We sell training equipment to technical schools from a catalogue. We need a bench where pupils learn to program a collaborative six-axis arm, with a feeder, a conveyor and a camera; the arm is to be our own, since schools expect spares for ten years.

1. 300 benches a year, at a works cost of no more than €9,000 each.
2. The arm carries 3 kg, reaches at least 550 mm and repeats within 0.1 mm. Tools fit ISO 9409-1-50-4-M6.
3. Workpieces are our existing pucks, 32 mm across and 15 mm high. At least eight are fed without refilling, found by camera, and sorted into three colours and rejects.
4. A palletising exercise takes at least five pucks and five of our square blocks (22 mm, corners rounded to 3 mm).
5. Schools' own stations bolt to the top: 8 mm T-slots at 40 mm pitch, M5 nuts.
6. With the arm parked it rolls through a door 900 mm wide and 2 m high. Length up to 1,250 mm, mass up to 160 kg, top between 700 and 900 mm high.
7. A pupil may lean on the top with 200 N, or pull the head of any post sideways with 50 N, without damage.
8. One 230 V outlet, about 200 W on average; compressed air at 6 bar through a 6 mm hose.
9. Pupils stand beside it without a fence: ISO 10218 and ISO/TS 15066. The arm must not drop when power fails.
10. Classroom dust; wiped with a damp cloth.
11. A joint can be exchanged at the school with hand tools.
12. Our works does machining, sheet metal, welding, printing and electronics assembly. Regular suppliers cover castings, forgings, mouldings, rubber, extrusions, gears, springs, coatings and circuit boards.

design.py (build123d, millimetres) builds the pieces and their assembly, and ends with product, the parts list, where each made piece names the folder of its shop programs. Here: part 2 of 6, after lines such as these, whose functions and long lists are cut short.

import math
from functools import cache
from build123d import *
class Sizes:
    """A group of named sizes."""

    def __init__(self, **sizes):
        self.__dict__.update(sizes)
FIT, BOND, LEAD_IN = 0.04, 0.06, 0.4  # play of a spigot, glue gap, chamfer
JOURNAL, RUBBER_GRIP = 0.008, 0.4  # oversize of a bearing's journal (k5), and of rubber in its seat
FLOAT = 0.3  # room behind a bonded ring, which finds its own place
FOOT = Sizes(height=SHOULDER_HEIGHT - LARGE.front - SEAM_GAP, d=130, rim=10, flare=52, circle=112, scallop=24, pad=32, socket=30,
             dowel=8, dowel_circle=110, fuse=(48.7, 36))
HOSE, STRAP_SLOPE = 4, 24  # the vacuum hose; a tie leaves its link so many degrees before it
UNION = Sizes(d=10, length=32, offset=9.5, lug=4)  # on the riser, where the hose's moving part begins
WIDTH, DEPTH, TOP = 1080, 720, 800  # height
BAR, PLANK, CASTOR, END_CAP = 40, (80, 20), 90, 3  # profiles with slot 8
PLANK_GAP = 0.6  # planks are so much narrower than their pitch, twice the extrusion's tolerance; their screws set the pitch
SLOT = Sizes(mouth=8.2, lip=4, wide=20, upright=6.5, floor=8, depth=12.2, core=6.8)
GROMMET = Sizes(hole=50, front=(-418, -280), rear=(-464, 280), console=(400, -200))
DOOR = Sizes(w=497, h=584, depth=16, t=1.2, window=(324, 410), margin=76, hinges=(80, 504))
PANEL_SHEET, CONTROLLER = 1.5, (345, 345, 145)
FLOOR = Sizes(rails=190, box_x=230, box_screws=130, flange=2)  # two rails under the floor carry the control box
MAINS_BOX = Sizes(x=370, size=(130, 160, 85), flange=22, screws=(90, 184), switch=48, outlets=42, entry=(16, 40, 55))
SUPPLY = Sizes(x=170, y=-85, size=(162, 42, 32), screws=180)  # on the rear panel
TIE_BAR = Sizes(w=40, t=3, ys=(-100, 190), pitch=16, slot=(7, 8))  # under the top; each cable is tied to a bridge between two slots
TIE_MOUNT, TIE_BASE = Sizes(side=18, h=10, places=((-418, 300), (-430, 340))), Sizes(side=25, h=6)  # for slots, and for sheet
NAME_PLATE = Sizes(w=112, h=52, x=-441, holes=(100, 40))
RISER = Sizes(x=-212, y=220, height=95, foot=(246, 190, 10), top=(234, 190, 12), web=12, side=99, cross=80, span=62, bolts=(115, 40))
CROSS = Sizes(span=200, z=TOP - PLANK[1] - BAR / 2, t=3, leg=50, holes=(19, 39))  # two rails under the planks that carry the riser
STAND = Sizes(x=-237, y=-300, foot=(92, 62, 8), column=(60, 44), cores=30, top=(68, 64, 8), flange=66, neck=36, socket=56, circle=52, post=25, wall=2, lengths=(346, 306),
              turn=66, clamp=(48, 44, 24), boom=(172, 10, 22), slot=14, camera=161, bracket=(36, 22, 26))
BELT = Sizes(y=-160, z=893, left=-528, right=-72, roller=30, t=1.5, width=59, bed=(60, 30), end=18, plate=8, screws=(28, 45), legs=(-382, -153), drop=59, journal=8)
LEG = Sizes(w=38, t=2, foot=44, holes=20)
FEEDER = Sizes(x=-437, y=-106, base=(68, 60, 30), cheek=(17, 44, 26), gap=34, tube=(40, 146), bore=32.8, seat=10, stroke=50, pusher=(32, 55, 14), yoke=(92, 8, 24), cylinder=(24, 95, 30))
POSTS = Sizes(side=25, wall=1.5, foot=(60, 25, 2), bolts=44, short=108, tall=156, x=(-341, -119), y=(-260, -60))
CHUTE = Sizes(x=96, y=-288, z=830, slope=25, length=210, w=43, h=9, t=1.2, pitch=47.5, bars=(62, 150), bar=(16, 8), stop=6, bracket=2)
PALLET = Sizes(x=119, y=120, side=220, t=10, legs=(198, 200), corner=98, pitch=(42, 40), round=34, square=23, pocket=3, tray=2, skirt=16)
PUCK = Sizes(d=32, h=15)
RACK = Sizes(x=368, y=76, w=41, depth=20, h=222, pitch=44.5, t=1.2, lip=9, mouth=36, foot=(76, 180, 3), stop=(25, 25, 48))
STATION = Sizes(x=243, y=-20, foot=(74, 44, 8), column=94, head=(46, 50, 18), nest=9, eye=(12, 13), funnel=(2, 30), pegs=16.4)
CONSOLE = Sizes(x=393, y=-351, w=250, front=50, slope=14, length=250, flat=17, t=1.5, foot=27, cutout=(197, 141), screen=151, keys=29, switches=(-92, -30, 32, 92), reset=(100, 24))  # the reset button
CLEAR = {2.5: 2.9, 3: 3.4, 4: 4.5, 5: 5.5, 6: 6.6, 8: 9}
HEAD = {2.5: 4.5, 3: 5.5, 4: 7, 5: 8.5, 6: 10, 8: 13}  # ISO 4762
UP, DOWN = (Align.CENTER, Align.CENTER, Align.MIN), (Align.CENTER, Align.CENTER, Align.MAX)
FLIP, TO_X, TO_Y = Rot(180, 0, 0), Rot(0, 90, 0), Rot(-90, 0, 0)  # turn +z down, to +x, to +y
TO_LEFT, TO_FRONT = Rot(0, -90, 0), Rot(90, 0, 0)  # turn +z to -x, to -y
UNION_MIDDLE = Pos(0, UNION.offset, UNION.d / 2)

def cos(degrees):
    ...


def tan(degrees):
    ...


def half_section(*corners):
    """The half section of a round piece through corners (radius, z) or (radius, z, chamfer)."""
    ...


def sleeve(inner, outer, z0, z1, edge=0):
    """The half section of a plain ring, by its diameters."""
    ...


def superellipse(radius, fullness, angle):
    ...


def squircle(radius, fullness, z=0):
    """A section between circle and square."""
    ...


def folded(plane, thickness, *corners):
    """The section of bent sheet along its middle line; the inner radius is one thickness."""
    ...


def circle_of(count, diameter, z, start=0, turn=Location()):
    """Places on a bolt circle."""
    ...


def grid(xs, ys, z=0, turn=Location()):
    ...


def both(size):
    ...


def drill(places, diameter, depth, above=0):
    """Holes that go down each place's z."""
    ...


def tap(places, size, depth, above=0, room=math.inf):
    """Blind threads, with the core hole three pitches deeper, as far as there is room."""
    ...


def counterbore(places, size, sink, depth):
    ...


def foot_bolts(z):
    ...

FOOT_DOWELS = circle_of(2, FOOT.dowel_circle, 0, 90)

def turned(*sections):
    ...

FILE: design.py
def make_fuse_holder():
    with BuildPart() as part:
        revolve(half_section((0, -24), (5, -24), (5, -9), (6, -9), (6, 0), (7.5, 0), (7.5, 4, 1), (5, 4), (5, 6, 0.5), (0, 6)))
        with Locations((0, 0, 6)):
            Box(8, 1.2, 1.5, align=DOWN, mode=Mode.SUBTRACT)
    return part.part


def make_pillar(length):
    with BuildPart() as part:
        with BuildSketch():
            RegularPolygon(2.75, 6, major_radius=False)
        extrude(amount=length)
        Cylinder(1.5, 5, align=DOWN)
        drill([Pos(0, 0, length)], 3, min(length - 1.5, 8))
    return part.part


def make_screw(size, length, washer=False):
    """ISO 4762; with a washer, the washer is captive under the head."""
    lift = 1 if washer else 0
    with BuildPart() as part:
        revolve(half_section((0, lift - length), (size / 2, lift - length, 0.12 * size), (size / 2, 0), *([(size, 0), (size, 1)] if washer else []), (HEAD[size] / 2, lift),
                             (HEAD[size] / 2, lift + size, 0.09 * size), (0, lift + size)))
        with BuildSketch(Plane.XY.offset(lift + size)):
            RegularPolygon({2.5: 2, 3: 2.5, 4: 3, 5: 4, 6: 5, 8: 6}[size] / 2, 6, major_radius=False)
        extrude(amount=-0.55 * size, mode=Mode.SUBTRACT)
    return part.part


def make_countersunk_screw(head, length):
    """M3."""
    with BuildPart() as part:
        revolve(half_section((0, -length), (1.5, -length, 0.3), (1.5, 1.5 - head / 2), (head / 2, 0), (0, 0)))
        with BuildSketch():
            RegularPolygon(1, 6, major_radius=False)
        extrude(amount=-1.3, mode=Mode.SUBTRACT)
    return part.part


def make_arm_socket():
    """Its leads are potted into its back."""
    return turned(half_section((0, -9), (10, -9), (10, 0), (12.8, 0), (12.8, 5), (11.5, 5), (11.5, 20), (9.5, 20), (9.5, 8), (7.5, 8), (7.5, 19.5), (0, 19.5)))


def make_tool_socket():
    return turned(half_section((0, -8), (4, -8), (4, 0), (5.4, 0), (5.4, 2.5), (4, 2.5), (4, 8), (2.9, 8), (2.9, 3), (0, 3)))


def make_cup_fitting():
    return turned(half_section((0.8, -4.5), (2.5, -4.5), (2.5, 0), (3.8, 0), (3.8, 2), (1.75, 2), (1.75, 5), (0.8, 5)))


def make_suction_cup():
    return turned(half_section((1.75, 2), (3.2, 2), (3.2, 6), (2.6, 7.5), (3.5, 9), (2.6, 10.5), (3.6, 14), (3, 14), (1.75, 11)))


def make_air_fitting():
    """Push-in fitting, M5, for 4 mm hose."""
    return turned(half_section((1, -3.5), (2.5, -3.5), (2.5, 0), (4.2, 0), (4.2, 12, 0.6), (3.4, 12), (3.4, 14), (4.4, 14), (4.4, 15), (2, 15), (2, 4), (1, 4)))


def on_waist(t, angle, grown):
    return Vector(superellipse(t.waist + grown, t.fullness, angle), 0).rotate(Axis.Z, angle)


def hose_on(t):
    return on_waist(t, t.hose, HOSE / 2)


def make_arm_tie(t):
    """A cable tie round a link's waist and the hose that lies on it, with its head."""
    skin, hose = (lambda angle, grown: on_waist(t, angle, grown)), hose_on(t)
    with BuildPart() as part:
        for grown, mode in ((1.3, Mode.ADD), (0.06, Mode.SUBTRACT)):
            with BuildSketch() as loop:
                add(squircle(t.waist + grown, t.fullness))
                with Locations(hose):
                    Circle(HOSE / 2 + grown)
                over = [hose + Vector(HOSE / 2 + grown, 0).rotate(Axis.Z, t.hose + side) for side in both(STRAP_SLOPE)]
                Polygon(skin(t.hose - STRAP_SLOPE, grown - 0.05), *over, skin(t.hose + STRAP_SLOPE, grown - 0.05), (0, 0), align=None)
            extrude(loop.sketch, 2.4, both=True, mode=mode)
        with Locations(Rot(0, 0, t.hose + t.head) * Pos(skin(t.hose + t.head, 2.6).length, 0, 0)):
            Box(4, 6, 7)
    return part.part


def make_hose_union():
    """The hose runs along x, beside the lug."""
    u = UNION
    with BuildPart() as part:
        with Locations((0, u.offset / 4, 0)):
            Box(9, 1.5 * u.offset, u.lug, align=UP)
        for end_way in (TO_X, TO_LEFT):
            with Locations(UNION_MIDDLE * end_way):
                add(turned(half_section((0, 0), (u.d / 2 - 1, 0), (u.d / 2, 2), (u.d / 2, u.length / 2 - 3, 0.6), (3.4, u.length / 2 - 3), (3.4, u.length / 2 - 1), (4.4, u.length / 2 - 1), (4.4, u.length / 2), (0, u.length / 2))))
        drill([UNION_MIDDLE * end_way * Pos(0, 0, u.length / 2) for end_way in (TO_X, TO_LEFT)], HOSE, u.length / 2 - 2)
        drill([UNION_MIDDLE * TO_X * Pos(0, 0, 3)], 2.5, 6)
        drill([Pos(0, 0, u.lug)], CLEAR[4], u.lug)
    return part.part


TIED = 3.4  # radius of the camera's and the lamp's cables together


def make_post_tie():
    """A cable tie round the camera post and the cables beside it, with its head."""
    post = STAND.post / 2
    square = Vector(post - TIED, 2 * math.sqrt(post * TIED)) / (post + TIED)  # to the strap where it runs straight
    with BuildPart() as part:
        for grown, mode in ((1, Mode.ADD), (0.05, Mode.SUBTRACT)):
            with BuildSketch() as loop:
                Circle(post + grown)
                with Locations((post + TIED, 0)):
                    Circle(TIED + grown)
                near, far = square * (post + grown), square * (TIED + grown) + Vector(post + TIED, 0)
                Polygon((near.X, -near.Y), (far.X, -far.Y), (far.X, far.Y), (near.X, near.Y), align=None)
            extrude(loop.sketch, 1.8, both=True, mode=mode)
        with Locations((0, -post - 2.5, 0)):
            Box(5, 4, 5.5)
    return part.part


# ---------------------------------------------------------------- Bench: profiles and cabinet
LONG, SHORT = WIDTH - 2 * BAR, DEPTH - 2 * BAR  # between the corner posts
POST_LENGTH, POST_SINK = TOP - END_CAP - CASTOR, SLOT.depth + 0.3
RAIL_LEVELS = (BAR / 2, TOP - CASTOR - 1.5 * BAR)  # of the long rails' screws on a post
SIDE_LEVELS = (1.5 * BAR, TOP - CASTOR - PLANK[1] - BAR / 2)  # of the side rails


def tee_slot():
    """Slot 8, open toward +y at the origin."""
    s = SLOT
    side = [(s.mouth / 2, 1), (s.mouth / 2, -s.lip), (s.wide / 2, -s.lip), (s.wide / 2, -s.upright), (s.floor / 2, -s.depth)]
    return Face(Wire.make_polygon([(-x, y) for x, y in side] + side[::-1]))


def bar_section(cells=1):
    """40 wide and 40 high a cell."""
    centres = [BAR * (k - (cells - 1) / 2) for k in range(cells)]
    with BuildSketch() as section:
        RectangleRounded(BAR, BAR * cells, 1.5)
        with Locations(Pos(0, BAR * cells / 2), Pos(0, -BAR * cells / 2) * Rot(0, 0, 180), *[Pos(s * BAR / 2, y) * Rot(0, 0, -90 * s) for y in centres for s in (1, -1)]):
            add(tee_slot(), mode=Mode.SUBTRACT)
        with Locations(*grid([0], centres)):
            Circle(SLOT.core / 2, mode=Mode.SUBTRACT)
        with Locations(*grid(both(BAR / 2 - 5), both(BAR * cells / 2 - 5))):
            RectangleRounded(6, 6, 1, mode=Mode.SUBTRACT)
        if cells > 1:
            RectangleRounded(BAR - 5, 14, 2, mode=Mode.SUBTRACT)
    return section.sketch


def rail(length, cells=1):
    """Lies along z; the lowest core is tapped at both ends."""
    with BuildPart() as part:
        extrude(bar_section(cells), length)
        core = Pos(0, -BAR * (cells - 1) / 2, 0)
        drill([core * FLIP, core * Pos(0, 0, length)], 8, 20)
    return part.part


ANCHOR, ANCHOR_SCREW = (18, 14.5), 9.5  # its pocket, and its screw under the bench's top


def anchor_places():
    return [Pos(0, BAR, LONG / 2 + s * (LONG / 2 - 19)) * TO_Y for s in (-1, 1)]


def make_top_rail():
    with BuildPart() as part:
        add(rail(LONG, 2))
        drill(anchor_places(), *ANCHOR)
    return part.part


def make_long_rail():
    return rail(LONG)


def make_side_rail():
    return rail(SHORT)


FLOOR_RAIL_SCREWS = [Pos(BAR / 2, 0, SHORT / 2 + y) * TO_X for y in both(FLOOR.rails)]


def make_lower_side_rail():
    with BuildPart() as part:
        add(rail(SHORT))
        drill(FLOOR_RAIL_SCREWS, CLEAR[8], BAR)
        drill(FLOOR_RAIL_SCREWS, 14, POST_SINK)
    return part.part


CATCH_POST_SCREWS = [Pos(0, BAR / 2, z) * TO_Y for z in RAIL_LEVELS]


def make_catch_post():
    """Stands behind the doors, and carries their catches level with the handles."""
    with BuildPart() as part:
        extrude(bar_section(), sum(RAIL_LEVELS))
        drill(CATCH_POST_SCREWS, CLEAR[5], BAR)
        drill(CATCH_POST_SCREWS, 10, POST_SINK)
    return part.part


def post_screws(side=1):
    """Where the rails' screws enter a post; side -1 is its mirror image."""
    return [Pos(-side * BAR / 2, 0, z) * (TO_LEFT if side > 0 else TO_X) for z in RAIL_LEVELS] + [Pos(0, -BAR / 2, z) * TO_FRONT for z in SIDE_LEVELS]


def make_corner_post():
    with BuildPart() as part:
        extrude(bar_section(), POST_LENGTH)
        drill([FLIP], 8, 20)
        drill(post_screws(), CLEAR[8], BAR)
        drill(post_screws(), 14, POST_SINK)
    return part.part


def make_mirrored_corner_post():
    with BuildPart() as part:
        add(mirror(make_corner_post(), Plane.YZ, mode=Mode.PRIVATE))
    return part.part


def plank_section():
    """Its top is y = 0."""
    w, h = PLANK[0] - PLANK_GAP, PLANK[1]
    with BuildSketch() as section:
        with Locations((0, -h / 2)):
            RectangleRounded(w, h, 0.8)
            RectangleRounded(15, h - 5, 1.5, mode=Mode.SUBTRACT)
        with Locations(*grid(both(BAR / 2), [0])):
            add(tee_slot(), mode=Mode.SUBTRACT)
        with Locations(*grid(both(w / 2 - 5), [-h / 2])):
            RectangleRounded(5, h - 5, 1, mode=Mode.SUBTRACT)
    return section.sketch


PLANK_LENGTH = WIDTH - 2 * END_CAP
PLANK_SCREWS = [Pos(s * BAR / 2, -SLOT.depth, PLANK_LENGTH / 2 + s * (WIDTH - BAR) / 2) * TO_Y for s in (-1, 1)]
CROSS_SCREWS = [Pos(x, -SLOT.depth, PLANK_LENGTH / 2 + RISER.x + z) * TO_Y for x in both(BAR / 2) for z in both(CROSS.span / 2)]


def plank(grommet=None, screws=()):
    with BuildPart() as part:
        extrude(plank_section(), PLANK_LENGTH)
        drill([*PLANK_SCREWS, *screws], CLEAR[4], PLANK[1])
        if grommet:
            drill([Pos(0, 0, PLANK_LENGTH / 2 + grommet) * TO_Y], GROMMET.hole, PLANK[1])
    return part.part


def make_plank():
    return plank()


def make_front_plank():
    return plank(GROMMET.front[0])


def make_rear_plank():
    return plank(GROMMET.rear[0], CROSS_SCREWS)


def make_riser_plank():
    return plank(screws=CROSS_SCREWS)


def make_console_plank():
    return plank(GROMMET.console[0])


ANGLE_DROP = CROSS.z - CASTOR - RAIL_LEVELS[1]  # from the cross rail's slot to the top rail's lower one
ANGLE_SCREWS = ([Pos(0, y, 0) * TO_X * Rot(0, 0, 90) for y in CROSS.holes], [Pos(x, 0, -ANGLE_DROP) * TO_Y for x in CROSS.holes])


def make_rail_angle():
    """Stands in the corner between a cross rail, x = 0, and a top rail, y = 0."""
    t = CROSS.t
    with BuildPart() as part:
        extrude(folded(Plane.XY.offset(-ANGLE_DROP / 2), t, (t / 2, CROSS.leg), (t / 2, t / 2), (CROSS.leg, t / 2)), ANGLE_DROP / 2 + 12, both=True)
        drill([p * Pos(0, 0, t) for leg in ANGLE_SCREWS for p in leg], CLEAR[5], t)
    return part.part


def flat(width, height, thickness, holes=(), diameter=0, radius=2):
    with BuildPart() as part:
        with BuildSketch():
            RectangleRounded(width, height, radius)
            if holes:
                with Locations(*holes):
                    Circle(diameter / 2, mode=Mode.SUBTRACT)
        extrude(amount=thickness)
    return part.part


def make_edge_strip():
    return flat(SHORT, PLANK[1], END_CAP, radius=0.5)


def make_name_plate():
    return flat(NAME_PLATE.w, NAME_PLATE.h, 2, grid(both(NAME_PLATE.holes[0] / 2), both(NAME_PLATE.holes[1] / 2)), CLEAR[4])


SIDE_HOLES = grid(both(240), both((SIDE_LEVELS[1] - SIDE_LEVELS[0]) / 2))
REAR_HOLES = grid(both(400), both((RAIL_LEVELS[1] - RAIL_LEVELS[0]) / 2))
FLOOR_HOLES = grid(both((WIDTH - BAR) / 2), both(200))
GEAR_RAIL = Sizes(length=480, y=80, screws=232)  # top-hat rail on the rear panel
EARTH_HOLE, NUT_HEIGHT, LUG, CONTACT = Pos(-250, -15), 4.7, 1, 1.2  # the earth stud, its nuts, the ring lug between them and its contact washers
GLAND_HOLES = [Pos(-MAINS_BOX.x, -150), Pos(330, -150)]  # mains and air
MAINS_BOX_PLACE, SUPPLY_PLACE = Pos(-MAINS_BOX.x, GEAR_RAIL.y) * Rot(0, 180, 0), Pos(-SUPPLY.x, SUPPLY.y) * Rot(0, 180, 0)  # on the panel's inside
MAINS_BOX_HOLES, SUPPLY_HOLES = grid(both(MAINS_BOX.screws[0] / 2), both(MAINS_BOX.screws[1] / 2)), grid(both(SUPPLY.screws / 2), [0])
TIE_BAR_XS = (*both((WIDTH - BAR) / 2), *[RISER.x + x for x in both(CROSS.span / 2)])  # the side rails and the cross rails


def make_side_panel():
    return flat(SHORT, SIDE_LEVELS[1] - SIDE_LEVELS[0] + BAR, PANEL_SHEET, SIDE_HOLES, CLEAR[5])


def make_rear_panel():
    with BuildPart() as part:
        add(flat(LONG, RAIL_LEVELS[1] - RAIL_LEVELS[0] + BAR, PANEL_SHEET, REAR_HOLES + grid(both(GEAR_RAIL.screws), [GEAR_RAIL.y]) + [EARTH_HOLE], CLEAR[5]))
        drill([p * FLIP for p in GLAND_HOLES], 16.4, PANEL_SHEET)
        drill(on(MAINS_BOX_PLACE, MAINS_BOX_HOLES) + on(SUPPLY_PLACE, SUPPLY_HOLES), CLEAR[5], PANEL_SHEET)
        with BuildSketch(MAINS_BOX_PLACE):
            RectangleRounded(MAINS_BOX.switch + 2, MAINS_BOX.switch + 2, 3)
        extrude(amount=-PANEL_SHEET, mode=Mode.SUBTRACT)
    return part.part


BOX_HOLES = grid(both(FLOOR.box_screws), both(FLOOR.rails))


def make_floor_panel():
    with BuildPart() as part:
        add(flat(WIDTH - 2, SHORT - 2, PANEL_SHEET, FLOOR_HOLES + on(Pos(FLOOR.box_x, 0), BOX_HOLES), CLEAR[5]))
        with BuildSketch():
            with Locations((0, -SHORT / 2)):  # for the catch post
                RectangleRounded(BAR + 2, 2 * BAR + 2, 2)
        extrude(amount=PANEL_SHEET, mode=Mode.SUBTRACT)
    return part.part


def make_tie_bar():
    count = int((LONG / 2 - 20) / TIE_BAR.pitch)
    xs = [TIE_BAR.pitch * k for k in range(-count, count + 1)]
    with BuildPart() as part:
        add(flat(WIDTH - 2, TIE_BAR.w, TIE_BAR.t, grid(TIE_BAR_XS, [0]), CLEAR[5]))
        with BuildSketch():
            with Locations(*[(x, 0) for x in xs if all(abs(x - rail_x) > BAR / 2 + 4 for rail_x in TIE_BAR_XS)]):
                RectangleRounded(*TIE_BAR.slot, 2)
        extrude(amount=TIE_BAR.t, mode=Mode.SUBTRACT)
    return part.part


def make_tie_mount():
    """Snaps into a slot that runs along x."""
    side, h = TIE_MOUNT.side, TIE_MOUNT.h
    with BuildPart() as part:
        Box(side, side, h, align=UP)
        with Locations((0, 0, 3)):
            Box(8, side, 4.5, align=UP, mode=Mode.SUBTRACT)
            Box(side, 8, 4.5, align=UP, mode=Mode.SUBTRACT)
        with BuildSketch(Plane.YZ):
            side = [(4, 0), (4, -SLOT.lip), (4.5, -SLOT.lip), (3.5, -SLOT.lip - 3)]
            Polygon(*[(-y, z) for y, z in side], *side[::-1], align=None)
        extrude(amount=5, both=True)
    return part.part


def make_tie_base():
    """The cable lies along x."""
    with BuildPart() as part:
        add(flat(TIE_BASE.side, TIE_BASE.side, 1.5, radius=3))
        Box(14, 8, TIE_BASE.h, align=UP)
        with Locations((0, 0, 1.5)):
            Box(7, 8, 3, align=UP, mode=Mode.SUBTRACT)
    return part.part


def tray(width, height, depth, t):
    """Sheet with four folded edges; its face is z = 0, and the edges point down."""
    with BuildPart() as part:
        extrude(folded(Plane.XZ, t, (-(width - t) / 2, -depth), (-(width - t) / 2, -t / 2), ((width - t) / 2, -t / 2), ((width - t) / 2, -depth)), height / 2 - 3 * t, both=True)
        extrude(folded(Plane.YZ, t, (-(height - t) / 2, -depth), (-(height - t) / 2, -t / 2), ((height - t) / 2, -t / 2), ((height - t) / 2, -depth)), width / 2 - 3 * t, both=True)
    return part.part


HINGE = Sizes(h=40, leaf=3, holes=(22, 20), knuckle=9, axis=4.6)
HINGE_LEVELS = [z - DOOR.h / 2 for z in DOOR.hinges]
DOOR_HOLES = grid([-DOOR.w / 2 + 12], [z + s for z in HINGE_LEVELS for s in both(HINGE.holes[1] / 2)])
HANDLE = Sizes(x=212, centres=96, d=10, height=30)
HANDLE_HOLES = grid([0], both(HANDLE.centres / 2))
WINDOW_X = -DOOR.w / 2 + DOOR.margin + DOOR.window[0] / 2


def make_door():
    """The hinges are at -x; the right door is the same, turned over."""
    with BuildPart() as part:
        add(tray(DOOR.w, DOOR.h, DOOR.depth, DOOR.t))
        with BuildSketch():
            with Locations((WINDOW_X, 0)):
                RectangleRounded(*DOOR.window, 10)
        extrude(amount=-DOOR.t, mode=Mode.SUBTRACT)
        drill(DOOR_HOLES, CLEAR[5], DOOR.t)
        drill([Pos(HANDLE.x, 0) * p for p in HANDLE_HOLES], CLEAR[4], DOOR.t)
    return part.part


def make_door_handle():
    half = HANDLE.centres / 2
    with BuildPart() as part:
        with BuildLine(Plane.YZ) as bow:
            FilletPolyline((-half, 0), (-half, HANDLE.height), (half, HANDLE.height), (half, 0), radius=HANDLE.d)
        with BuildSketch(HANDLE_HOLES[0]):
            Circle(HANDLE.d / 2)
        sweep(path=bow.line)
        drill([p * FLIP for p in HANDLE_HOLES], 4, 10)
    return part.part


def make_door_pane():
    return flat(DOOR.window[0] + 30, DOOR.window[1] + 30, 3, radius=8)


def hinge_leaf(side):
    """About the pin, along y; the leaf lies on z = -axis."""
    reach = (BAR / 2 + 1 if side < 0 else 13) + 7
    with BuildPart() as part:
        with Locations((side * (reach + 5) / 2, 0, -HINGE.axis)):
            Box(reach - 5, HINGE.h, HINGE.leaf, align=UP)
        for y, length in [(0, 19.6)] if side > 0 else [(-15, 10), (15, 10)]:
            with Locations(Pos(0, y, 0) * TO_Y):
                Cylinder(HINGE.knuckle / 2, length)
            with Locations((side * 3.5, y, -HINGE.axis)):
                Box(5, length, HINGE.leaf, align=UP)
        with Locations(TO_Y):
            Cylinder(2.05 if side > 0 else 2, HINGE.h, mode=Mode.SUBTRACT if side > 0 else Mode.ADD)
        drill(grid([side * (reach - 7)], both(HINGE.holes[1] / 2)), CLEAR[5], HINGE.axis)
    return part.part


def make_door_catch():
    """Sits on the catch post's slot, at z = 0; the magnet stands beside the door's folded edge."""
    with BuildPart() as part:
        with Locations((10, 0, 0)):
            Box(40, 20, 10, align=UP)
        with Locations((20, 0, 0)):
            Box(20, 20, BAR - DOOR.t, align=UP)
        drill([Pos(0, 0, 10)], CLEAR[5], 10)
    return part.part


def make_castor():
    with BuildPart() as part:
        with Locations((0, 0, -6)):
            Box(55, 55, 6, align=UP)
        Cylinder(4, 15, align=UP)
        revolve(half_section((0, -6), (30, -6), (34, -30), (30, -50), (10, -50), (10, 14 - CASTOR), (24, 10 - CASTOR), (24, -CASTOR), (0, -CASTOR)))
        with Locations(Pos(28, 0, 29 - CASTOR) * TO_Y):
            Cylinder(24, 25)
    return part.part


def make_post_cap():
    with BuildPart() as part:
        add(flat(BAR, BAR, END_CAP, radius=1.5))
        Cylinder(SLOT.core / 2 + 0.02, 9, align=DOWN)  # ribbed
    return part.part


def make_anchor():
    """Round connector in the end of a rail; its face is z = 0 and its screw points to -x."""
    with BuildPart() as part:
        Cylinder(ANCHOR[0] / 2 - 0.05, ANCHOR[1], align=DOWN)
        with Locations((-12, 0, -6.1)):
            Box(14, 8, 12.2)
        drill([Pos(9, 0, -ANCHOR_SCREW) * TO_X], 4.2, 30)
        drill([Pos(9, 0, -ANCHOR_SCREW) * TO_X], 7.4, 12)
    return part.part


def make_slot_nut(size):
    """Its shoulders, which bear under the slot's lips, lie on z = 0."""
    with BuildPart() as part:
        with BuildSketch(Plane.YZ):
            Polygon((-6.75, 0), (-6.75, -4), (-4.35, -6.4), (4.35, -6.4), (6.75, -4), (6.75, 0), (3.9, 0), (3.9, 1.2), (-3.9, 1.2), (-3.9, 0), align=None)
        extrude(amount=1.5 * size, both=True)
        drill([Pos(0, 0, 1.2)], size, 7.6)
    return part.part


def make_nut(size=5, across=8, height=NUT_HEIGHT):
    with BuildPart() as part:
        with BuildSketch():
            RegularPolygon(across / 2, 6, major_radius=False)
            Circle(size / 2, mode=Mode.SUBTRACT)
        extrude(amount=height)
    return part.part


def make_low_screw():
    """DIN 7984 M8 x 16."""
    with BuildPart() as part:
        revolve(half_section((0, -16), (4, -16, 1), (4, 0), (6.5, 0), (6.5, 5, 0.6), (0, 5)))
        with BuildSketch(Plane.XY.offset(5)):
            RegularPolygon(2.5, 6, major_radius=False)
        extrude(amount=-3.8, mode=Mode.SUBTRACT)
    return part.part


def make_grommet():
    bore = GROMMET.hole / 2
    return turned(half_section((bore + RUBBER_GRIP / 2, -PLANK[1], LEAD_IN), (bore + RUBBER_GRIP / 2, 0), (bore + 5, 0), (bore + 5, 2.5, 1), (bore - 5, 2.5, 1), (bore - 2.5, -3), (bore - 2.5, -PLANK[1])))

# ---------------------------------------------------------------- Riser and camera stand
WEB_HEIGHT = RISER.height - RISER.foot[2] - RISER.top[2]
WEB_SCREWS = grid(both(RISER.side), (-RISER.span, 0, RISER.span)) + grid(both(RISER.cross - 10), both(RISER.cross))
RISER_BOLTS = grid(both(RISER.bolts[0]), both(RISER.bolts[1]))
CLIP_THREADS = grid(both(RISER.side - 10), both(RISER.cross - 4)) + grid(both(RISER.side + 8), both(RISER.span - 10))  # for the hose's union and for cable clips


def slots(places, length, width, depth):
    """Slotted holes along y, down from each place."""
    with BuildSketch(*[Plane(place) for place in places]) as outline:
        SlotOverall(length, width, rotation=90)
    extrude(outline.sketch, -depth, mode=Mode.SUBTRACT)


def make_riser_foot():
    with BuildPart() as part:
        add(flat(*RISER.foot, radius=8))
        counterbore([p * FLIP for p in WEB_SCREWS], 5, 5.5, RISER.foot[2])
        slots([p * Pos(0, 0, RISER.foot[2]) for p in RISER_BOLTS], 34, 6, RISER.foot[2])
    return part.part


def make_riser_top():
    w, d, t = RISER.top
    with BuildPart() as part:
        add(flat(w, d, t, radius=8))
        counterbore([p * Pos(0, 0, t) for p in WEB_SCREWS], 5, 7.5, t)
        drill(foot_bolts(t), 6, t)
        drill([p * Pos(0, 0, t) for p in FOOT_DOWELS], FOOT.dowel, t)
        drill([p * Pos(0, 0, t) for p in CLIP_THREADS], 4, t)
    return part.part


def riser_web(length, screws):
    with BuildPart() as part:
        Box(length, RISER.web, WEB_HEIGHT, align=UP)
        tap(grid(screws, [0], WEB_HEIGHT) + grid(screws, [0], 0, FLIP), 5, 13)
    return part.part


def make_riser_side_web():
    return riser_web(2 * RISER.cross + RISER.web + 4, (-RISER.span, 0, RISER.span))


def make_riser_cross_web():
    return riser_web(2 * RISER.side - RISER.web - 0.6, both(RISER.cross - 10))


COLUMN_SCREWS = [Pos(s * STAND.cores / 2, s * STAND.cores / 2) for s in (-1, 1)]
STAND_BOLTS = grid(both(STAND.foot[0] / 2 - 8), [0])


def make_pedestal_foot():
    with BuildPart() as part:
        add(flat(*STAND.foot))
        counterbore([p * FLIP for p in COLUMN_SCREWS], 5, 5.5, STAND.foot[2])
        slots([p * Pos(0, 0, STAND.foot[2]) for p in STAND_BOLTS], 44, 6, STAND.foot[2])
    return part.part


def column_section():
    side = STAND.column[0]
    with BuildSketch() as section:
        RectangleRounded(side, side, 2)
        RectangleRounded(20, 20, 3, mode=Mode.SUBTRACT)
        with Locations(*[Rot(0, 0, a) * Pos(x, side / 2) for a in range(0, 360, 90) for x in both(STAND.cores / 2)]):
            Polygon((-3.1, 1), (-3.1, -2), (-6, -2), (-6, -4), (-3, -9), (3, -9), (6, -4), (6, -2), (3.1, -2), (3.1, 1), align=None, mode=Mode.SUBTRACT)
        with Locations(*grid(both(STAND.cores / 2), both(STAND.cores / 2))):
            Circle(2.1, mode=Mode.SUBTRACT)
    return section.sketch


def make_pedestal_column():
    with BuildPart() as part:
        extrude(column_section(), STAND.column[1])
        drill([p * FLIP for p in COLUMN_SCREWS] + [p * Pos(0, 0, STAND.column[1]) for p in COLUMN_SCREWS], 5, 15)
    return part.part


def make_pedestal_top():
    t = STAND.top[2]
    with BuildPart() as part:
        add(flat(*STAND.top))
        counterbore([p * Pos(0, 0, t) for p in COLUMN_SCREWS], 5, 5.5, t)
        drill(circle_of(4, STAND.circle, t), 4, t)
    return part.part


SOCKET_FLOOR = 8
SOCKET_SCREWS = [Rot(0, 0, a) * Pos(STAND.neck / 2, 0, STAND.socket - 14) * TO_X for a in (45, 135)]


def make_post_socket():
    bore = STAND.post / 2 + 0.1
    with BuildPart() as part:
        revolve(half_section((8, 0), (STAND.flange / 2, 0), (STAND.flange / 2, 7, 1), (STAND.neck / 2, 7), (STAND.neck / 2, STAND.socket, 2), (bore, STAND.socket, LEAD_IN), (bore, SOCKET_FLOOR), (8, SOCKET_FLOOR)))
        counterbore(circle_of(4, STAND.circle, 7), 4, 3, 7)
        drill(SOCKET_SCREWS, 6, 8)
    return part.part


def post_tube(length):
    return turned(sleeve(STAND.post - 2 * STAND.wall, STAND.post, 0, length))


def make_lower_post():
    return post_tube(STAND.lengths[0])


def make_upper_post():
    return post_tube(STAND.lengths[1])


def make_post_coupler():
    return turned(sleeve(14, STAND.post - 2 * STAND.wall - 0.1, -30, 30, 1))


def make_post_plug():
    bore = STAND.post / 2 - STAND.wall + 0.05  # over its barbs
    return turned(half_section((0, 0), (bore - 1.5, 0), (bore - 1.5, -10), (bore, -10), (bore, 0), (STAND.post / 2, 0), (STAND.post / 2, 3, 1), (0, 3)))


BOOM_Y = STAND.clamp[1] / 2 - STAND.boom[1]  # the boom lies in a rebate along the clamp's left side
CLAMP_END = 21  # behind the post
BOOM_START = 12
BOOM_SCREWS = [Pos(BOOM_START + 8, STAND.clamp[1] / 2, z) * TO_Y for z in (-6, -16)]
KNOB_PLACE = Pos(-CLAMP_END, 0, -STAND.clamp[2] / 2) * TO_LEFT
CAMERA_SCREWS = [(x, 11) for x in both(10)]  # from the bracket's screw, along the boom and up


def make_boom_clamp():
    """Its top is z = 0, and the boom leaves along x."""
    length, width, height = STAND.clamp
    with BuildPart() as part:
        with BuildSketch():
            with Locations((length / 2 - CLAMP_END, 0)):
                Rectangle(length, width)
            Circle(STAND.post / 2 + 0.1, mode=Mode.SUBTRACT)
            with Locations((BOOM_START - 3 + 15, BOOM_Y + 15)):
                RectangleRounded(30, 30, 3, mode=Mode.SUBTRACT)
        extrude(amount=-height)
        tap([p * Pos(0, 0, -STAND.boom[1]) for p in BOOM_SCREWS], 4, 9)
        drill([KNOB_PLACE], 6, CLAMP_END - 10)
    return part.part


def make_boom():
    length, t, height = STAND.boom
    with BuildPart() as part:
        with BuildSketch():
            with Locations((length / 2, -height / 2)):
                RectangleRounded(length, height, 1)
            with Locations((length / 2 + 22, -STAND.slot)):
                SlotOverall(length - 60, 5.5, mode=Mode.SUBTRACT)
        extrude(amount=t)
        drill([Pos(p.position.X - BOOM_START, p.position.Z, t) for p in BOOM_SCREWS], CLEAR[4], t)
    return part.part


def make_camera_bracket():
    """Lies against the boom on z = 0."""
    length, t, height = STAND.bracket
    with BuildPart() as part:
        with BuildSketch():
            with Locations((0, height / 2 - 7)):
                RectangleRounded(length, height, 1)
        extrude(amount=t)
        tap([FLIP], 5, 12)
        counterbore([Pos(x, y, 0) * FLIP for x, y in CAMERA_SCREWS], 3, t - 6.5, t)
    return part.part


def make_camera():
    """Looks down; its mounting face is y = 0."""
    with BuildPart() as part:
        with Locations((0, -14.5, -1)):
            Box(29, 29, 30, align=UP)
        chamfer(part.edges().filter_by(Axis.Z), 1)
        with Locations((0, -14.5, -1)):
            Cylinder(14, 13, align=DOWN)
            Cylinder(12.7, 13, align=DOWN, mode=Mode.SUBTRACT)
        drill([Pos(x, 0, z) * TO_Y for x, z in CAMERA_SCREWS], 3, 5)
    return part.part


def make_lens():
    with BuildPart() as part:
        revolve(half_section((0, 4), (12.7, 4), (12.7, 0), (15, 0, 0.6), (15, -9), (14.3, -9), (14.3, -11), (15, -11), (15, -21), (14.4, -21), (14.4, -21.8), (15, -21.8), (15, -24),
                             (14.4, -24), (14.4, -27), (13.5, -27), (13.5, -46), (11, -46), (11, -43), (0, -43)))
        with Locations(Rot(0, 0, -110) * Pos(14, 0, -6) * TO_X):
            Cylinder(2.2, 7, align=UP)
    return part.part


LIGHT_SCREWS, LIGHT_LEAD = circle_of(3, 70, -6, 20, TO_X), Rot(0, 0, 190) * Pos(37.5, 0, -11) * TO_X


def make_ring_light():
    with BuildPart() as part:
        revolve(sleeve(36, 70, -19.5, 0, 0.6))
        revolve(sleeve(36, 69, -22, -19.5, 0.5))  # diffuser
        with Locations(LIGHT_LEAD):
            Cone(3, 2.4, 3.5, align=DOWN)
        drill(LIGHT_SCREWS, 3, 18)
    return part.part


def make_thumb_screw():
    """Its tip is z = 0."""
    return turned(half_section((0, 0), (1.5, 0), (1.5, 23), (2.6, 23), (2.6, 34, 0.5), (0, 34)))


def make_hand_knob():
    """Its tip is z = 0."""
    with BuildPart() as part:
        revolve(half_section((0, 0), (3, 0, 0.6), (3, 10), (6.5, 10), (6.5, 13), (15, 15), (15, 24, 2), (0, 25)))
        with Locations(*circle_of(7, 35, 13)):
            Cylinder(4.5, 14, align=UP, mode=Mode.SUBTRACT)
    return part.part


def make_set_screw(size, length):
    return turned(half_section((0, -length), (size / 2, -length, 0.15 * size), (size / 2, 0), (size / 4, 0), (size / 4, -length / 2), (0, -length / 2)))


# ---------------------------------------------------------------- Conveyor and feeder
BED_LENGTH = BELT.right - BELT.left - 2 * BELT.end
BELT_EDGE = BELT.roller / 2 + BELT.t  # the end plates rise so far and keep the belt in line
ROLLER_BEARING = (BELT.journal, 16, 5)  # 688
PULLEY = Sizes(d=22.4, flange=26, boss=16, hub=6, face=11, belt=10, t=0.65)  # GT2, 36 teeth
PULLEY_SCREW = Pos(PULLEY.boss / 2, 0, PULLEY.hub / 2) * TO_X
DRIVE_BOX = 7  # the gear motor's middle lies this far above its shaft
MOTOR_SCREWS = [Pos(0, DRIVE_BOX - BELT.drop) * p for p in circle_of(3, 31, 0, 90)]
GUARD, GUIDE = Sizes(t=1.2, w=42, depth=21, top=16, bottom=-88), Sizes(t=1.5, length=62, reach=18.5, wall=12)
GUARD_SCREWS = grid([-31], (-48, -76))


def bed_section():
    w, h = BELT.bed
    with BuildSketch() as section:
        RectangleRounded(w, h, 1)
        with Locations(*[Pos(s * w / 2, 0) * Rot(0, 0, -90 * s) for s in (1, -1)]):
            add(tee_slot(), mode=Mode.SUBTRACT)
        RectangleRounded(w - 2 * SLOT.depth - 5, h - 5, 2, mode=Mode.SUBTRACT)
    return section.sketch


def make_conveyor_bed():
    with BuildPart() as part:
        extrude(bed_section(), BED_LENGTH)
    return part.part


def roller(drive_end):
    half, journal, seat = BELT.bed[0] / 2, BELT.journal / 2, (BELT.journal + JOURNAL) / 2
    near, stub, far = half + ROLLER_BEARING[2], journal - FIT / 2, half + BELT.plate + 17
    tip = [(seat, near), (stub, near + 1), (stub, far, LEAD_IN), (0, far)] if drive_end else [(seat, near, LEAD_IN), (0, near)]
    with BuildPart() as part:
        revolve(half_section((0, -near), (seat, -near, LEAD_IN), (seat, -half), (journal + 1, -half), (journal + 1, 1 - half), (BELT.roller / 2, 1 - half, 0.5), (BELT.roller / 2, half - 1, 0.5),
                             (journal + 1, half - 1), (journal + 1, half), (seat, half), *tip))
        if drive_end:
            with Locations((journal - 0.5, 0, half + BELT.plate)):  # flat for the pulley's set screw
                Box(2, BELT.journal, 17, align=(Align.MIN, Align.CENTER, Align.MIN), mode=Mode.SUBTRACT)
    return part.part


def make_idler_roller():
    return roller(False)


def make_drive_roller():
    return roller(True)


def roller_seat():
    drill([FLIP], ROLLER_BEARING[1], ROLLER_BEARING[2] + FLOAT)
    drill([FLIP], 13, BELT.plate)
    counterbore(grid([-x for x in BELT.screws], [0], BELT.plate), 5, 5.2, BELT.plate)


VALVE_SCREWS = [Pos(-17, y) for y in both(7.5)]


def make_bearing_plate():
    """Its inner face is z = 0; the roller's axis is z."""
    with BuildPart() as part:
        with BuildSketch():
            with Locations((-18, 0)):
                RectangleRounded(72, 2 * BELT_EDGE, 3)
        extrude(amount=BELT.plate)
        roller_seat()
        drill([p * Pos(0, 0, BELT.plate) for p in VALVE_SCREWS], 3, BELT.plate)
    return part.part


def make_motor_plate():
    with BuildPart() as part:
        with BuildSketch() as outline:
            Polygon((-59, BELT_EDGE), (-59, -BELT_EDGE), (-37, -BELT_EDGE), (-37, -83), (19, -83), (19, BELT_EDGE), align=None)
            fillet(outline.vertices(), 4)
        extrude(amount=BELT.plate)
        roller_seat()
        drill([Pos(0, -BELT.drop, BELT.plate)], 12.2, BELT.plate)
        counterbore([p * Pos(0, 0, BELT.plate) for p in MOTOR_SCREWS], 3, 4.5, BELT.plate)
        drill([p * Pos(0, 0, BELT.plate) for p in GUARD_SCREWS], 4, BELT.plate)
    return part.part


def make_belt_guard():
    t, half, depth, top, bottom = GUARD.t, GUARD.w / 2, GUARD.depth, GUARD.top, GUARD.bottom
    with BuildPart() as part:
        extrude(folded(Plane.XZ.offset(-top + 3 * t), t, (-37, t / 2), (-half, t / 2), (-half, depth), (half, depth), (half, 0)), top - bottom - 3 * t)
        extrude(folded(Plane.YZ, t, (0, depth), (top - t / 2, depth), (top - t / 2, 0)), half - 2.5 * t, both=True)
        with Locations((-half - 2, -36, 0)):  # the foot is only as long as its screws need
            Box(20, 60, 4 * t, align=(Align.MAX, Align.MIN, Align.CENTER), mode=Mode.SUBTRACT)
        with Locations((-half + 2, -36, 0)):
            Box(8, 60, 4 * t, align=(Align.MAX, Align.MIN, Align.CENTER), mode=Mode.SUBTRACT)
        drill([p * Pos(0, 0, t) for p in GUARD_SCREWS], CLEAR[4], t)
    return part.part


def loop(length, diameter, thickness, width):
    """A belt round two wheels, length apart along x."""
    with BuildPart() as part:
        with BuildSketch():
            SlotCenterToCenter(length, diameter + 2 * thickness)
            SlotCenterToCenter(length, diameter, mode=Mode.SUBTRACT)
        extrude(amount=width / 2, both=True)
    return part.part


def make_pulley(bore):
    p = PULLEY
    with BuildPart() as part:
        revolve(half_section((bore / 2, 0), (p.boss / 2, 0), (p.boss / 2, p.hub), (p.flange / 2, p.hub), (p.flange / 2, p.hub + 1), (p.d / 2, p.hub + 1), (p.d / 2, p.hub + 1 + p.face), (p.flange / 2, p.hub + 1 + p.face),
                             (p.flange / 2, p.hub + 2 + p.face), (bore / 2, p.hub + 2 + p.face)))
        drill([PULLEY_SCREW], 3, p.boss / 2)
    return part.part


def make_gear_motor():
    with BuildPart() as part:
        with Locations((0, DRIVE_BOX, 0)):
            Cylinder(18.5, 24, align=DOWN)
            Cylinder(17.25, 55, align=DOWN)
        Cylinder(6, 6, align=UP)
        drill([Pos(0, 0, 6)], 6.06, 12)
        drill([Pos(0, BELT.drop) * p for p in MOTOR_SCREWS], 3, 5)
    return part.part


def make_gear_motor_shaft():
    with BuildPart() as part:
        revolve(sleeve(0, 6, -5.9, 21))
        with Locations((2.5, 0, 9)):
            Box(2, 6, 12, align=(Align.MIN, Align.CENTER, Align.MIN), mode=Mode.SUBTRACT)
    return part.part


LEG_HEIGHT = BELT.z - TOP
LEG_BOLT = Pos(0, -BELT.bed[0] / 2, LEG.t)  # on the slot beside the bed


def make_conveyor_leg():
    """The bed's side is y = 0."""
    t = LEG.t
    with BuildPart() as part:
        extrude(folded(Plane.YZ, t, (-LEG.foot, t / 2), (-t / 2, t / 2), (-t / 2, LEG_HEIGHT + 12)), LEG.w / 2, both=True)
        drill([Pos(x, -t, LEG_HEIGHT) * TO_FRONT for x in both(LEG.holes / 2)], CLEAR[5], t)
        drill([Pos(0, -t, LEG_HEIGHT - 28) * TO_FRONT], CLEAR[3], t)
        slots([LEG_BOLT * Pos(x, 2, 0) for x in both(LEG.holes / 2)], 20, 6, t)
    return part.part


GUIDE_SCREWS = (-22, 22)


def make_belt_guide():
    """The bed's side is y = 0, its slot z = 0."""
    t, over = GUIDE.t, BELT.bed[1] / 2 + BELT.t + 2
    with BuildPart() as part:
        extrude(folded(Plane.YZ, t, (-t / 2, -9), (-t / 2, over), (GUIDE.reach, over), (GUIDE.reach, over + GUIDE.wall)), GUIDE.length / 2, both=True)
        drill([Pos(x, -t, 0) * TO_FRONT for x in GUIDE_SCREWS], CLEAR[5], t)
    return part.part


CHEEK_X = (FEEDER.gap + FEEDER.cheek[0]) / 2
CHEEK_SCREWS = grid([1], both(15))
CHEEK_EYE = Pos(FEEDER.cheek[0] / 2, 0, 8) * TO_X  # the sensor sees the lowest puck through it
CYLINDER_SCREWS = [Pos(FEEDER.cheek[0] / 2, y, 10) * TO_X for y in both(7)]
FEEDER_FRONT = BELT.y + BELT.bed[0] / 2 - FEEDER.y  # the bed's side, from the tube's axis
FEEDER_TOP = BELT.z + BELT.bed[1] / 2 + 2
FEEDER_BOLTS = [Pos(x, FEEDER_FRONT + FEEDER.base[1], BELT.z - FEEDER_TOP) * TO_Y for x in both(12)]


def make_feeder_base():
    """Its top is z = 0, with the tube's axis at the origin."""
    w, d, h = FEEDER.base
    with BuildPart() as part:
        with Locations((0, FEEDER_FRONT, 0)):
            Box(w, d, h, align=(Align.CENTER, Align.MIN, Align.MAX))
        counterbore(FEEDER_BOLTS, 5, d - 10, d)
        tap([Rot(0, 0, a) * Pos(CHEEK_X, 0) * p for a in (0, 180) for p in CHEEK_SCREWS], 4, 9)
    return part.part


def make_feeder_cheek():
    w, d, h = FEEDER.cheek
    with BuildPart() as part:
        Box(w, d, h, align=UP)
        drill([Pos(-CHEEK_X, 0, h)], FEEDER.tube[0] + 0.2, FEEDER.seat)
        counterbore([p * Pos(0, 0, h) for p in CHEEK_SCREWS], 4, 8, h)
        tap(CYLINDER_SCREWS, 3, 8)
        drill([CHEEK_EYE], 6, w)
    return part.part


def make_magazine_tube():
    """So narrow that a puck can't tip far enough to wedge."""
    d, length = FEEDER.tube
    return turned(sleeve(FEEDER.bore, d, 0, length))


CYLINDER_X = -FEEDER.base[0] / 2 - FEEDER.cylinder[0] / 2  # these three from the tube's axis
CYLINDER_END, YOKE_Y = 14, 73
ROD_LEVELS = (19, 30)
CYLINDER_PORTS = [Pos(CYLINDER_X - FEEDER.cylinder[0] / 2, y, 25) * TO_LEFT for y in (0, -68)]
YOKE_SCREWS = [Pos(CYLINDER_X + x, YOKE_Y + FEEDER.yoke[1], 21) * TO_Y for x in both(7)]
PUSHER_SCREWS = [Pos(x, YOKE_Y + FEEDER.yoke[1], 7.5) * TO_Y for x in both(9)]


def make_feed_cylinder():
    w, length, h = FEEDER.cylinder
    with BuildPart() as part:
        with Locations((CYLINDER_X, CYLINDER_END, 6)):
            Box(w, length, h, align=(Align.CENTER, Align.MAX, Align.MIN))
        chamfer(part.edges().filter_by(Axis.Y), 1)
        with Locations(*[(CYLINDER_X + x, CYLINDER_END, 6 + h) for x in both(8)]):  # grooves for the switches
            Box(3, length, 5, align=(Align.CENTER, Align.MAX, Align.CENTER), mode=Mode.SUBTRACT)
        drill([Pos(CYLINDER_X, CYLINDER_END, z) * TO_Y for z in ROD_LEVELS], 6.06, length - 10)
        counterbore([Pos(CYLINDER_X - w / 2, y, 10) * TO_LEFT for y in both(7)], 3, 5, w)
        drill(CYLINDER_PORTS, 5, 5)
        drill(grid([CYLINDER_X], (0, -30), 6 + h), 6, 1.2)  # spare mounting holes
        drill(grid([CYLINDER_X], (0, -30), 6 + h), CLEAR[3], 2.5)
    return part.part


THROTTLE_MOUTH = Pos(18, 0, 7) * TO_X


def make_throttle():
    """Elbow fitting with a needle valve; its hose leaves along x."""
    with BuildPart() as part:
        revolve(half_section((0, -3.5), (2.5, -3.5), (2.5, 0), (4.5, 0), (4.5, 13), (3.5, 13), (3.5, 16), (1.5, 16), (1.5, 21), (2.8, 21), (2.8, 24), (0, 24)))
        with Locations(THROTTLE_MOUTH):
            Cylinder(4.2, 18, align=DOWN)
        drill([THROTTLE_MOUTH], 4, 11)
    return part.part


CYLINDER_SWITCHES = [Pos(CYLINDER_X + x, y, 3.5 + FEEDER.cylinder[2]) for x, y in ((-8, -9), (8, -59))]  # over the piston at rest, and at the belt


def make_cylinder_switch():
    with BuildPart() as part:
        Box(3, 20, 5, align=UP)
    return part.part


def make_feed_rods():
    with BuildPart() as part:
        with Locations((CYLINDER_X, YOKE_Y, 12)):
            Box(22, 8, 23, align=(Align.CENTER, Align.MAX, Align.MIN))
        with Locations(*[Pos(CYLINDER_X, YOKE_Y - 8, z) * TO_FRONT for z in ROD_LEVELS]):
            Cylinder(3, YOKE_Y - 8 - CYLINDER_END + FEEDER.cylinder[1] - 10 - FEEDER.stroke, align=UP)
        drill([p * Pos(0, 0, -FEEDER.yoke[1]) for p in YOKE_SCREWS], 3, 8)
    return part.part


def make_pusher_yoke():
    length, t, h = FEEDER.yoke
    with BuildPart() as part:
        with Locations((FEEDER.base[0] / 2, YOKE_Y, 2)):
            Box(length, t, h, align=(Align.MAX, Align.MIN, Align.MIN))
        drill(YOKE_SCREWS + PUSHER_SCREWS, CLEAR[3], t)
    return part.part


def make_pusher():
    w, length, h = FEEDER.pusher
    with BuildPart() as part:
        with Locations((0, YOKE_Y, 0.5)):
            Box(w, length, h, align=(Align.CENTER, Align.MAX, Align.MIN))
        tap([p * Pos(0, 0, -FEEDER.yoke[1]) for p in PUSHER_SCREWS], 3, 9)
    return part.part


VALVE_PORTS = [Pos(x, 13.5, 9) * TO_Y for x in (-7, 9)]
VALVE_VENTS = [Pos(x, -13.5, 9) * TO_FRONT for x in (-13, 15)]
VALVE_INLET = Pos(1, -13.5, 9) * TO_FRONT


def make_valve():
    """Lies on z = 0, between its two screws."""
    with BuildPart() as part:
        with Locations((4, 0, 0)):
            Box(48, 27, 18, align=UP)
        with Locations((-20, 0, 0.5)):  # end cover
            Box(5, 26, 17, align=(Align.MAX, Align.CENTER, Align.MIN))
        chamfer(part.edges().filter_by(Axis.X), 1)
        drill([Pos(0, y, 18) for y in both(7.5)], CLEAR[3], 18)
        drill([Pos(21, 13.5, 9) * TO_Y], CLEAR[3], 4)  # a spare mounting hole
        drill(VALVE_PORTS + VALVE_VENTS + [VALVE_INLET], 5, 4)
    return part.part


def make_valve_coil():
    with BuildPart() as part:
        with Locations((28, 0, 0.5)):
            Box(18, 26, 17, align=(Align.MIN, Align.CENTER, Align.MIN))
        with Locations((46, 10, 0.5)):
            Box(30, 48, 20, align=(Align.MIN, Align.CENTER, Align.MIN))
        chamfer(part.edges().filter_by(Axis.Z).group_by(Axis.X)[-1], 1.5)
        with Locations(Pos(76, 0, 10) * TO_X):
            Cylinder(7, 7, align=UP)
        with Locations(Pos(37, 13, 9) * TO_Y):  # hand override
            Cylinder(2.5, 1.5, align=UP)
        with Locations((61, 14, 20.5)):  # seam between the coil and its plug
            Box(30, 0.8, 0.8, align=DOWN, mode=Mode.SUBTRACT)
        with Locations(Pos(64, 34, 10) * TO_Y):  # the plug's screw
            Cylinder(2.5, 1.2, align=UP)
    return part.part


def make_silencer():
    return turned(half_section((0, -3.5), (2.5, -3.5), (2.5, 0), (4.2, 0), (4.2, 3), (3.5, 3), (2.5, 11), (0, 11)))


def hat_rail(length, screws):
    """35 mm top-hat rail along x, on z = 0."""
    side = [(13.5, 0), (13.5, 6.5), (17.5, 6.5), (17.5, 7.5), (12.5, 7.5), (12.5, 1)]
    with BuildPart() as part:
        with BuildSketch(Plane.YZ):
            Polygon(*side, *[(-y, z) for y, z in side[::-1]], align=None)
        extrude(amount=length / 2, both=True)
        drill(grid(screws, [0], 1), CLEAR[5], 1)
    return part.part


D_SUB = Sizes(x=8, shell=6, flange=(39, 12.5, 1), hood=(15, 12, 36, 16))  # DA-15; of the hood: thickness, straight length, whole length, width at the cable


def d_sub_shell():
    with BuildSketch() as shell:
        Trapezoid(25, 8, 80, rotation=180)
        fillet(shell.vertices(), 2)
    return shell.sketch


def rail_unit(width, height, depth, nose, ways=0):
    """A housing that clips on a top-hat rail, with a raised middle and a row of terminals on each shoulder."""
    with BuildPart() as part:
        with BuildSketch(Plane.YZ):
            side = [(16.9, 5), (17.5, 6.5), (17.5, 7.5)]
            step = [(height / 2, 4), (height / 2, 0.6 * depth), (nose / 2, 0.6 * depth), (nose / 2, depth)]
            Polygon((17.5, 4), *step, *[(-y, z) for y, z in step[::-1]], (-17.5, 4), *[(-y, z) for y, z in side], *side[::-1], align=None)
        extrude(amount=width / 2, both=True)
        if ways:
            drill(grid([width * ((k + 0.5) / ways - 0.5) for k in range(ways)], both((height + nose) / 4), 0.6 * depth), 3.2, 3)
    return part.part


def make_conveyor_terminals():
    """Each pin of the D-sub 15 socket on its nose is led to one terminal above and one below."""
    nose = CONVEYOR_TERMINALS[2]
    with BuildPart() as part:
        add(rail_unit(*CONVEYOR_TERMINALS))
        add(flat(*D_SUB.flange).moved(Pos(D_SUB.x, 0, nose)))
        extrude(d_sub_shell().moved(Pos(D_SUB.x, 0, nose)), D_SUB.shell, (0, 0, 1))
    return part.part


def make_conveyor_plug():
    """Stands on the socket's flange."""
    (thickness, straight, length, tail), w = D_SUB.hood, D_SUB.flange[0] / 2
    with BuildPart() as part:
        with BuildSketch(Plane.XZ):
            Polygon((-w, 0), (w, 0), (w, straight), (tail / 2, length), (-tail / 2, length), (-w, straight), align=None)
        extrude(amount=thickness / 2, both=True)
        fillet(part.edges().filter_by(Axis.Y), 1.5)
        extrude(d_sub_shell(), D_SUB.shell, (0, 0, 1), mode=Mode.SUBTRACT)
    return part.part


def make_relay():
    with BuildPart() as part:
        with Locations((0, 0, 24)):
            Box(21, 28, 36, align=UP)
        chamfer(part.edges().group_by(Axis.Z)[-1], 1)
        with Locations((0, 14, 45)):  # the armature's frame, behind the clear cover
            Box(16, 1, 24, mode=Mode.SUBTRACT)
        with Locations((0, 13.5, 47)):
            Box(7, 1, 16)
        with Locations((0, 0, 60)):  # window of the flag
            Box(12, 16, 1, mode=Mode.SUBTRACT)
    return part.part


def make_belt_sensor():
    """Its foot lies on the bed's side, z = 0; the eye looks across the belt."""
    with BuildPart() as part:
        with Locations((0, 9, 0)):
            Box(16, 34, 2, align=UP)
        with Locations((0, 24, 0)):
            Box(32, 11, 20, align=UP)
        drill([Pos(0, 0, 2)], CLEAR[5], 2)
    return part.part


def make_target_card():
    return flat(100, 68, 4, radius=1)


def make_puck():
    return turned(sleeve(0, PUCK.d, 0, PUCK.h, 0.8))


# ---------------------------------------------------------------- Posts, chutes, pallet, rack, sensing station and console
def square_post(length):
    side, wall = POSTS.side, POSTS.wall
    with BuildPart() as part:
        with BuildSketch():
            RectangleRounded(side, side, 2)
            RectangleRounded(side - 2 * wall, side - 2 * wall, 0.5, mode=Mode.SUBTRACT)
        extrude(amount=length)
        drill([Pos(0, -side / 2, length - 12 - 15 * k) * TO_FRONT for k in range(4)], CLEAR[5], wall)
    return part.part


def make_short_post():
    return square_post(POSTS.short)


def make_pallet_leg():
    return square_post(POSTS.tall)


POST_BOLTS = grid(both(POSTS.bolts / 2), [0])


def make_post_foot():
    return flat(POSTS.foot[0], POSTS.foot[1] + 4, POSTS.foot[2], POST_BOLTS + [Pos(0, 0)], CLEAR[5], 4)


def make_post_button():
    bore = POSTS.side / 2 - POSTS.wall - 0.05
    return turned(half_section((0, -12), (bore, -12, 0.8), (bore, 0), (bore + 0.8, 0), (bore + 0.8, 5, 0.5), (0, 5)))


def make_chute():
    """Runs uphill along y from its lower end."""
    t, half = CHUTE.t, (CHUTE.w - CHUTE.t) / 2
    with BuildPart() as part:
        extrude(folded(Plane.XZ, t, (-half, CHUTE.h), (-half, t / 2), (half, t / 2), (half, CHUTE.h)), -CHUTE.length)
    return part.part


def make_chute_stop():
    with BuildPart() as part:
        with BuildSketch():
            Rectangle(CHUTE.w - 4 * CHUTE.t, 21, align=(Align.CENTER, Align.MIN))
            with Locations((0, 25)):
                Circle(PUCK.d / 2 + 1, mode=Mode.SUBTRACT)
        extrude(amount=CHUTE.stop)
    return part.part


CHUTE_FRAME = Pos(CHUTE.x, CHUTE.y, CHUTE.z) * Rot(CHUTE.slope, 0, 0)
CHUTE_SPAN = 4 * CHUTE.pitch + 2
CHUTE_BARS = [CHUTE_FRAME * Pos(0, y, -CHUTE.bar[1] / 2) for y in CHUTE.bars]
CHUTE_FOOT = Pos(CHUTE.x - CHUTE_SPAN / 2, -220, TOP)  # the left bracket's inner face, on its slot


def make_chute_bar():
    with BuildPart() as part:
        Box(CHUTE_SPAN, *CHUTE.bar)
        tap([Pos(CHUTE_SPAN / 2, 0, 0) * TO_X, Pos(-CHUTE_SPAN / 2, 0, 0) * TO_LEFT], 4, 12)
    return part.part


def make_left_chute_bracket():
    t, holes = CHUTE.bracket, [bar.position - CHUTE_FOOT.position for bar in CHUTE_BARS]
    front, back = holes[0].Y - 8, holes[1].Y + 10
    with BuildPart() as part:
        extrude(folded(Plane.XZ.offset(-back), t, (-32, t / 2), (-t / 2, t / 2), (-t / 2, 110)), back - front)
        with BuildSketch(Plane.YZ):
            Polygon((front - 1, holes[0].Z + 4), (back + 1, holes[1].Z + 13), (back + 1, 120), (front - 1, 120), align=None)
            with Locations((28, 0)):  # the foot is short
                Rectangle(100, 4 * t, align=(Align.MIN, Align.CENTER))
        extrude(amount=-40, mode=Mode.SUBTRACT)
        drill([Pos(-t, p.Y, p.Z) * TO_LEFT for p in holes], CLEAR[4], t)
        slots([Pos(-18, 5, t)], 22, 6, t)
    return part.part


def make_right_chute_bracket():
    with BuildPart() as part:
        add(mirror(make_left_chute_bracket(), Plane.YZ, mode=Mode.PRIVATE))
    return part.part


PALLET_BED = TOP + POSTS.foot[2] + POSTS.tall + PALLET.tray  # top of the tray
BIN = Sizes(x=-49, size=(74, 62, 36), back=48, t=1.2, holes=41, screws=25, drop=11, spare=(23, 73))
TRAY_LUG = Sizes(w=20, reach=30, y=98, pin=(15, 14), pin_x=12, hole=8)  # on the tray's right side
BIN_SCREWS, SPARE_HOLES = ([Pos(x, -PALLET.side / 2 - 8, -BIN.drop) * TO_FRONT for x in xs] for xs in ([BIN.x + s for s in both(BIN.screws)], BIN.spare))


def make_pallet():
    p = PALLET
    with BuildPart() as part:
        add(flat(p.side, p.side, p.t, radius=3))
        columns = (-p.pitch[0], 0, p.pitch[0])
        drill(grid(columns, (-1.5 * p.pitch[1], -0.5 * p.pitch[1]), p.t), p.round, p.pocket)
        with BuildSketch(Plane.XY.offset(p.t)):
            with Locations(*grid(columns, (0.5 * p.pitch[1], 1.5 * p.pitch[1]))):
                RectangleRounded(p.square, p.square, 3.5)
        extrude(amount=-p.pocket, mode=Mode.SUBTRACT)
        counterbore(grid(both(p.corner), both(p.corner), p.t), 5, 5.5, p.t)
    return part.part


def make_pallet_tray():
    with BuildPart() as part:
        add(tray(PALLET.side + 16, PALLET.side + 16, PALLET.skirt + 4, PALLET.tray))
        drill(grid(both(PALLET.corner), both(PALLET.corner)), CLEAR[5], PALLET.tray)
        drill(BIN_SCREWS + SPARE_HOLES, CLEAR[5], PALLET.tray)
    return part.part


def make_tool_bin():
    """An open box, hung by its higher back on the tray's front; its back is y = 0 and its underside z = 0."""
    (w, d, h), t = BIN.size, BIN.t
    with BuildPart() as part:
        extrude(folded(Plane.YZ, t, (t / 2 - d, h), (t / 2 - d, t / 2), (-t / 2, t / 2), (-t / 2, BIN.back)), w / 2 - 2.5 * t, both=True)
        extrude(folded(Plane.XZ.offset(d / 2), t, ((t - w) / 2, h), ((t - w) / 2, t / 2), ((w - t) / 2, t / 2), ((w - t) / 2, h)), d / 2 - 2.5 * t, both=True)
        drill([Pos(x, 0, BIN.holes) * TO_Y for x in both(BIN.screws)], CLEAR[5], t)
    return part.part


def make_tray_lug():
    """Its leg lies against the tray's side, x = 0, and its top is z = 0."""
    t = PALLET.tray
    with BuildPart() as part:
        extrude(folded(Plane.XZ, t, (t / 2, -PALLET.skirt - 4), (t / 2, -t / 2), (TRAY_LUG.reach, -t / 2)), TRAY_LUG.w / 2, both=True)
        drill([Pos(TRAY_LUG.pin_x, 0)], TRAY_LUG.hole, t)
    return part.part


def make_tray_pin():
    """Its shank is welded into the lug."""
    shank, radius = TRAY_LUG.hole / 2 - 0.05, TRAY_LUG.pin[0] / 2
    return turned(half_section((0, -6), (shank, -6, 0.5), (shank, 0), (radius, 0), (radius, TRAY_LUG.pin[1], 0.5), (0, TRAY_LUG.pin[1])))


def make_rack_channel():
    """Stands along z, with its lips on x = 0. Pucks go in on edge, above the lips."""
    t, half, back = RACK.t, (RACK.w - RACK.t) / 2, RACK.depth - RACK.t / 2
    with BuildPart() as part:
        extrude(folded(Plane.XY, t, (t / 2, RACK.lip - half), (t / 2, -half), (back, -half), (back, half), (t / 2, half), (t / 2, half - RACK.lip)), RACK.h)
        with Locations((0, 0, RACK.h)):
            Box(5 * t, 2 * RACK.w, RACK.mouth, align=DOWN, mode=Mode.SUBTRACT)
    return part.part


RACK_BOLTS = grid([12], (60 - RACK.y, 140 - RACK.y))
RACK_BLOCK = Pos(23, -51)


def make_rack_foot():
    return flat(*RACK.foot, RACK_BOLTS, CLEAR[5], 3)


def make_rack_stop():
    return flat(*RACK.stop, radius=1.5)


STATION_BOLTS = grid(both(STATION.foot[0] / 2 - 8), [0])


def make_station_foot():
    with BuildPart() as part:
        add(flat(*STATION.foot, STATION_BOLTS, CLEAR[5]))
        counterbore([FLIP], 8, 6, STATION.foot[2])
    return part.part


def make_station_column():
    return rail(STATION.column)


NEST_EYE, NEST_SINK = Pos(STATION.head[0] / 2, *STATION.eye) * TO_X, STATION.nest + 5.5
NEST_SCREWS = grid(both(STATION.pegs), [-STATION.pegs], STATION.head[2])  # their tips stand in the column's corner cells, and keep the nest from turning


def make_station_nest():
    w, d, t = STATION.head
    with BuildPart() as part:
        add(flat(w, d, t, radius=3))
        bore, (width, angle) = PUCK.d / 2 + 0.5, STATION.funnel
        revolve(half_section((0, t), (bore + width, t), (bore, t - width / tan(angle)), (bore, t - STATION.nest), (0, t - STATION.nest)), mode=Mode.SUBTRACT)
        counterbore([Pos(0, 0, t)], 8, NEST_SINK, t)
        drill(NEST_SCREWS, 3, t)
        drill(NEST_SCREWS, CLEAR[3], t - 8)
        drill(NEST_SCREWS, 6.5, 3.5)
        drill([NEST_EYE], 6, w / 2 - 6)  # the sensor sees the side of a puck through it
    return part.part


def make_station_sensor():
    with BuildPart() as part:
        revolve(half_section((0, -7), (3, -7), (3, 0), (5, 0), (5, 3), (3, 3), (3, 16), (0, 16)))
    return part.part


DESK = Pos(0, 0, CONSOLE.front) * Rot(CONSOLE.slope, 0, 0)  # the console's sloping face, from its front edge
DESK_BACK = CONSOLE.length * cos(CONSOLE.slope) + CONSOLE.flat
CONSOLE_BOLTS = grid(both(CONSOLE.w / 2 + 11), (-300 - CONSOLE.y, -140 - CONSOLE.y), CONSOLE.t)
SWITCH_HOLES = (22.3, 19.2, 19.2, 22.3)
RESET = Pos(CONSOLE.w / 2, *CONSOLE.reset) * TO_X  # in the right wall, apart from start and stop
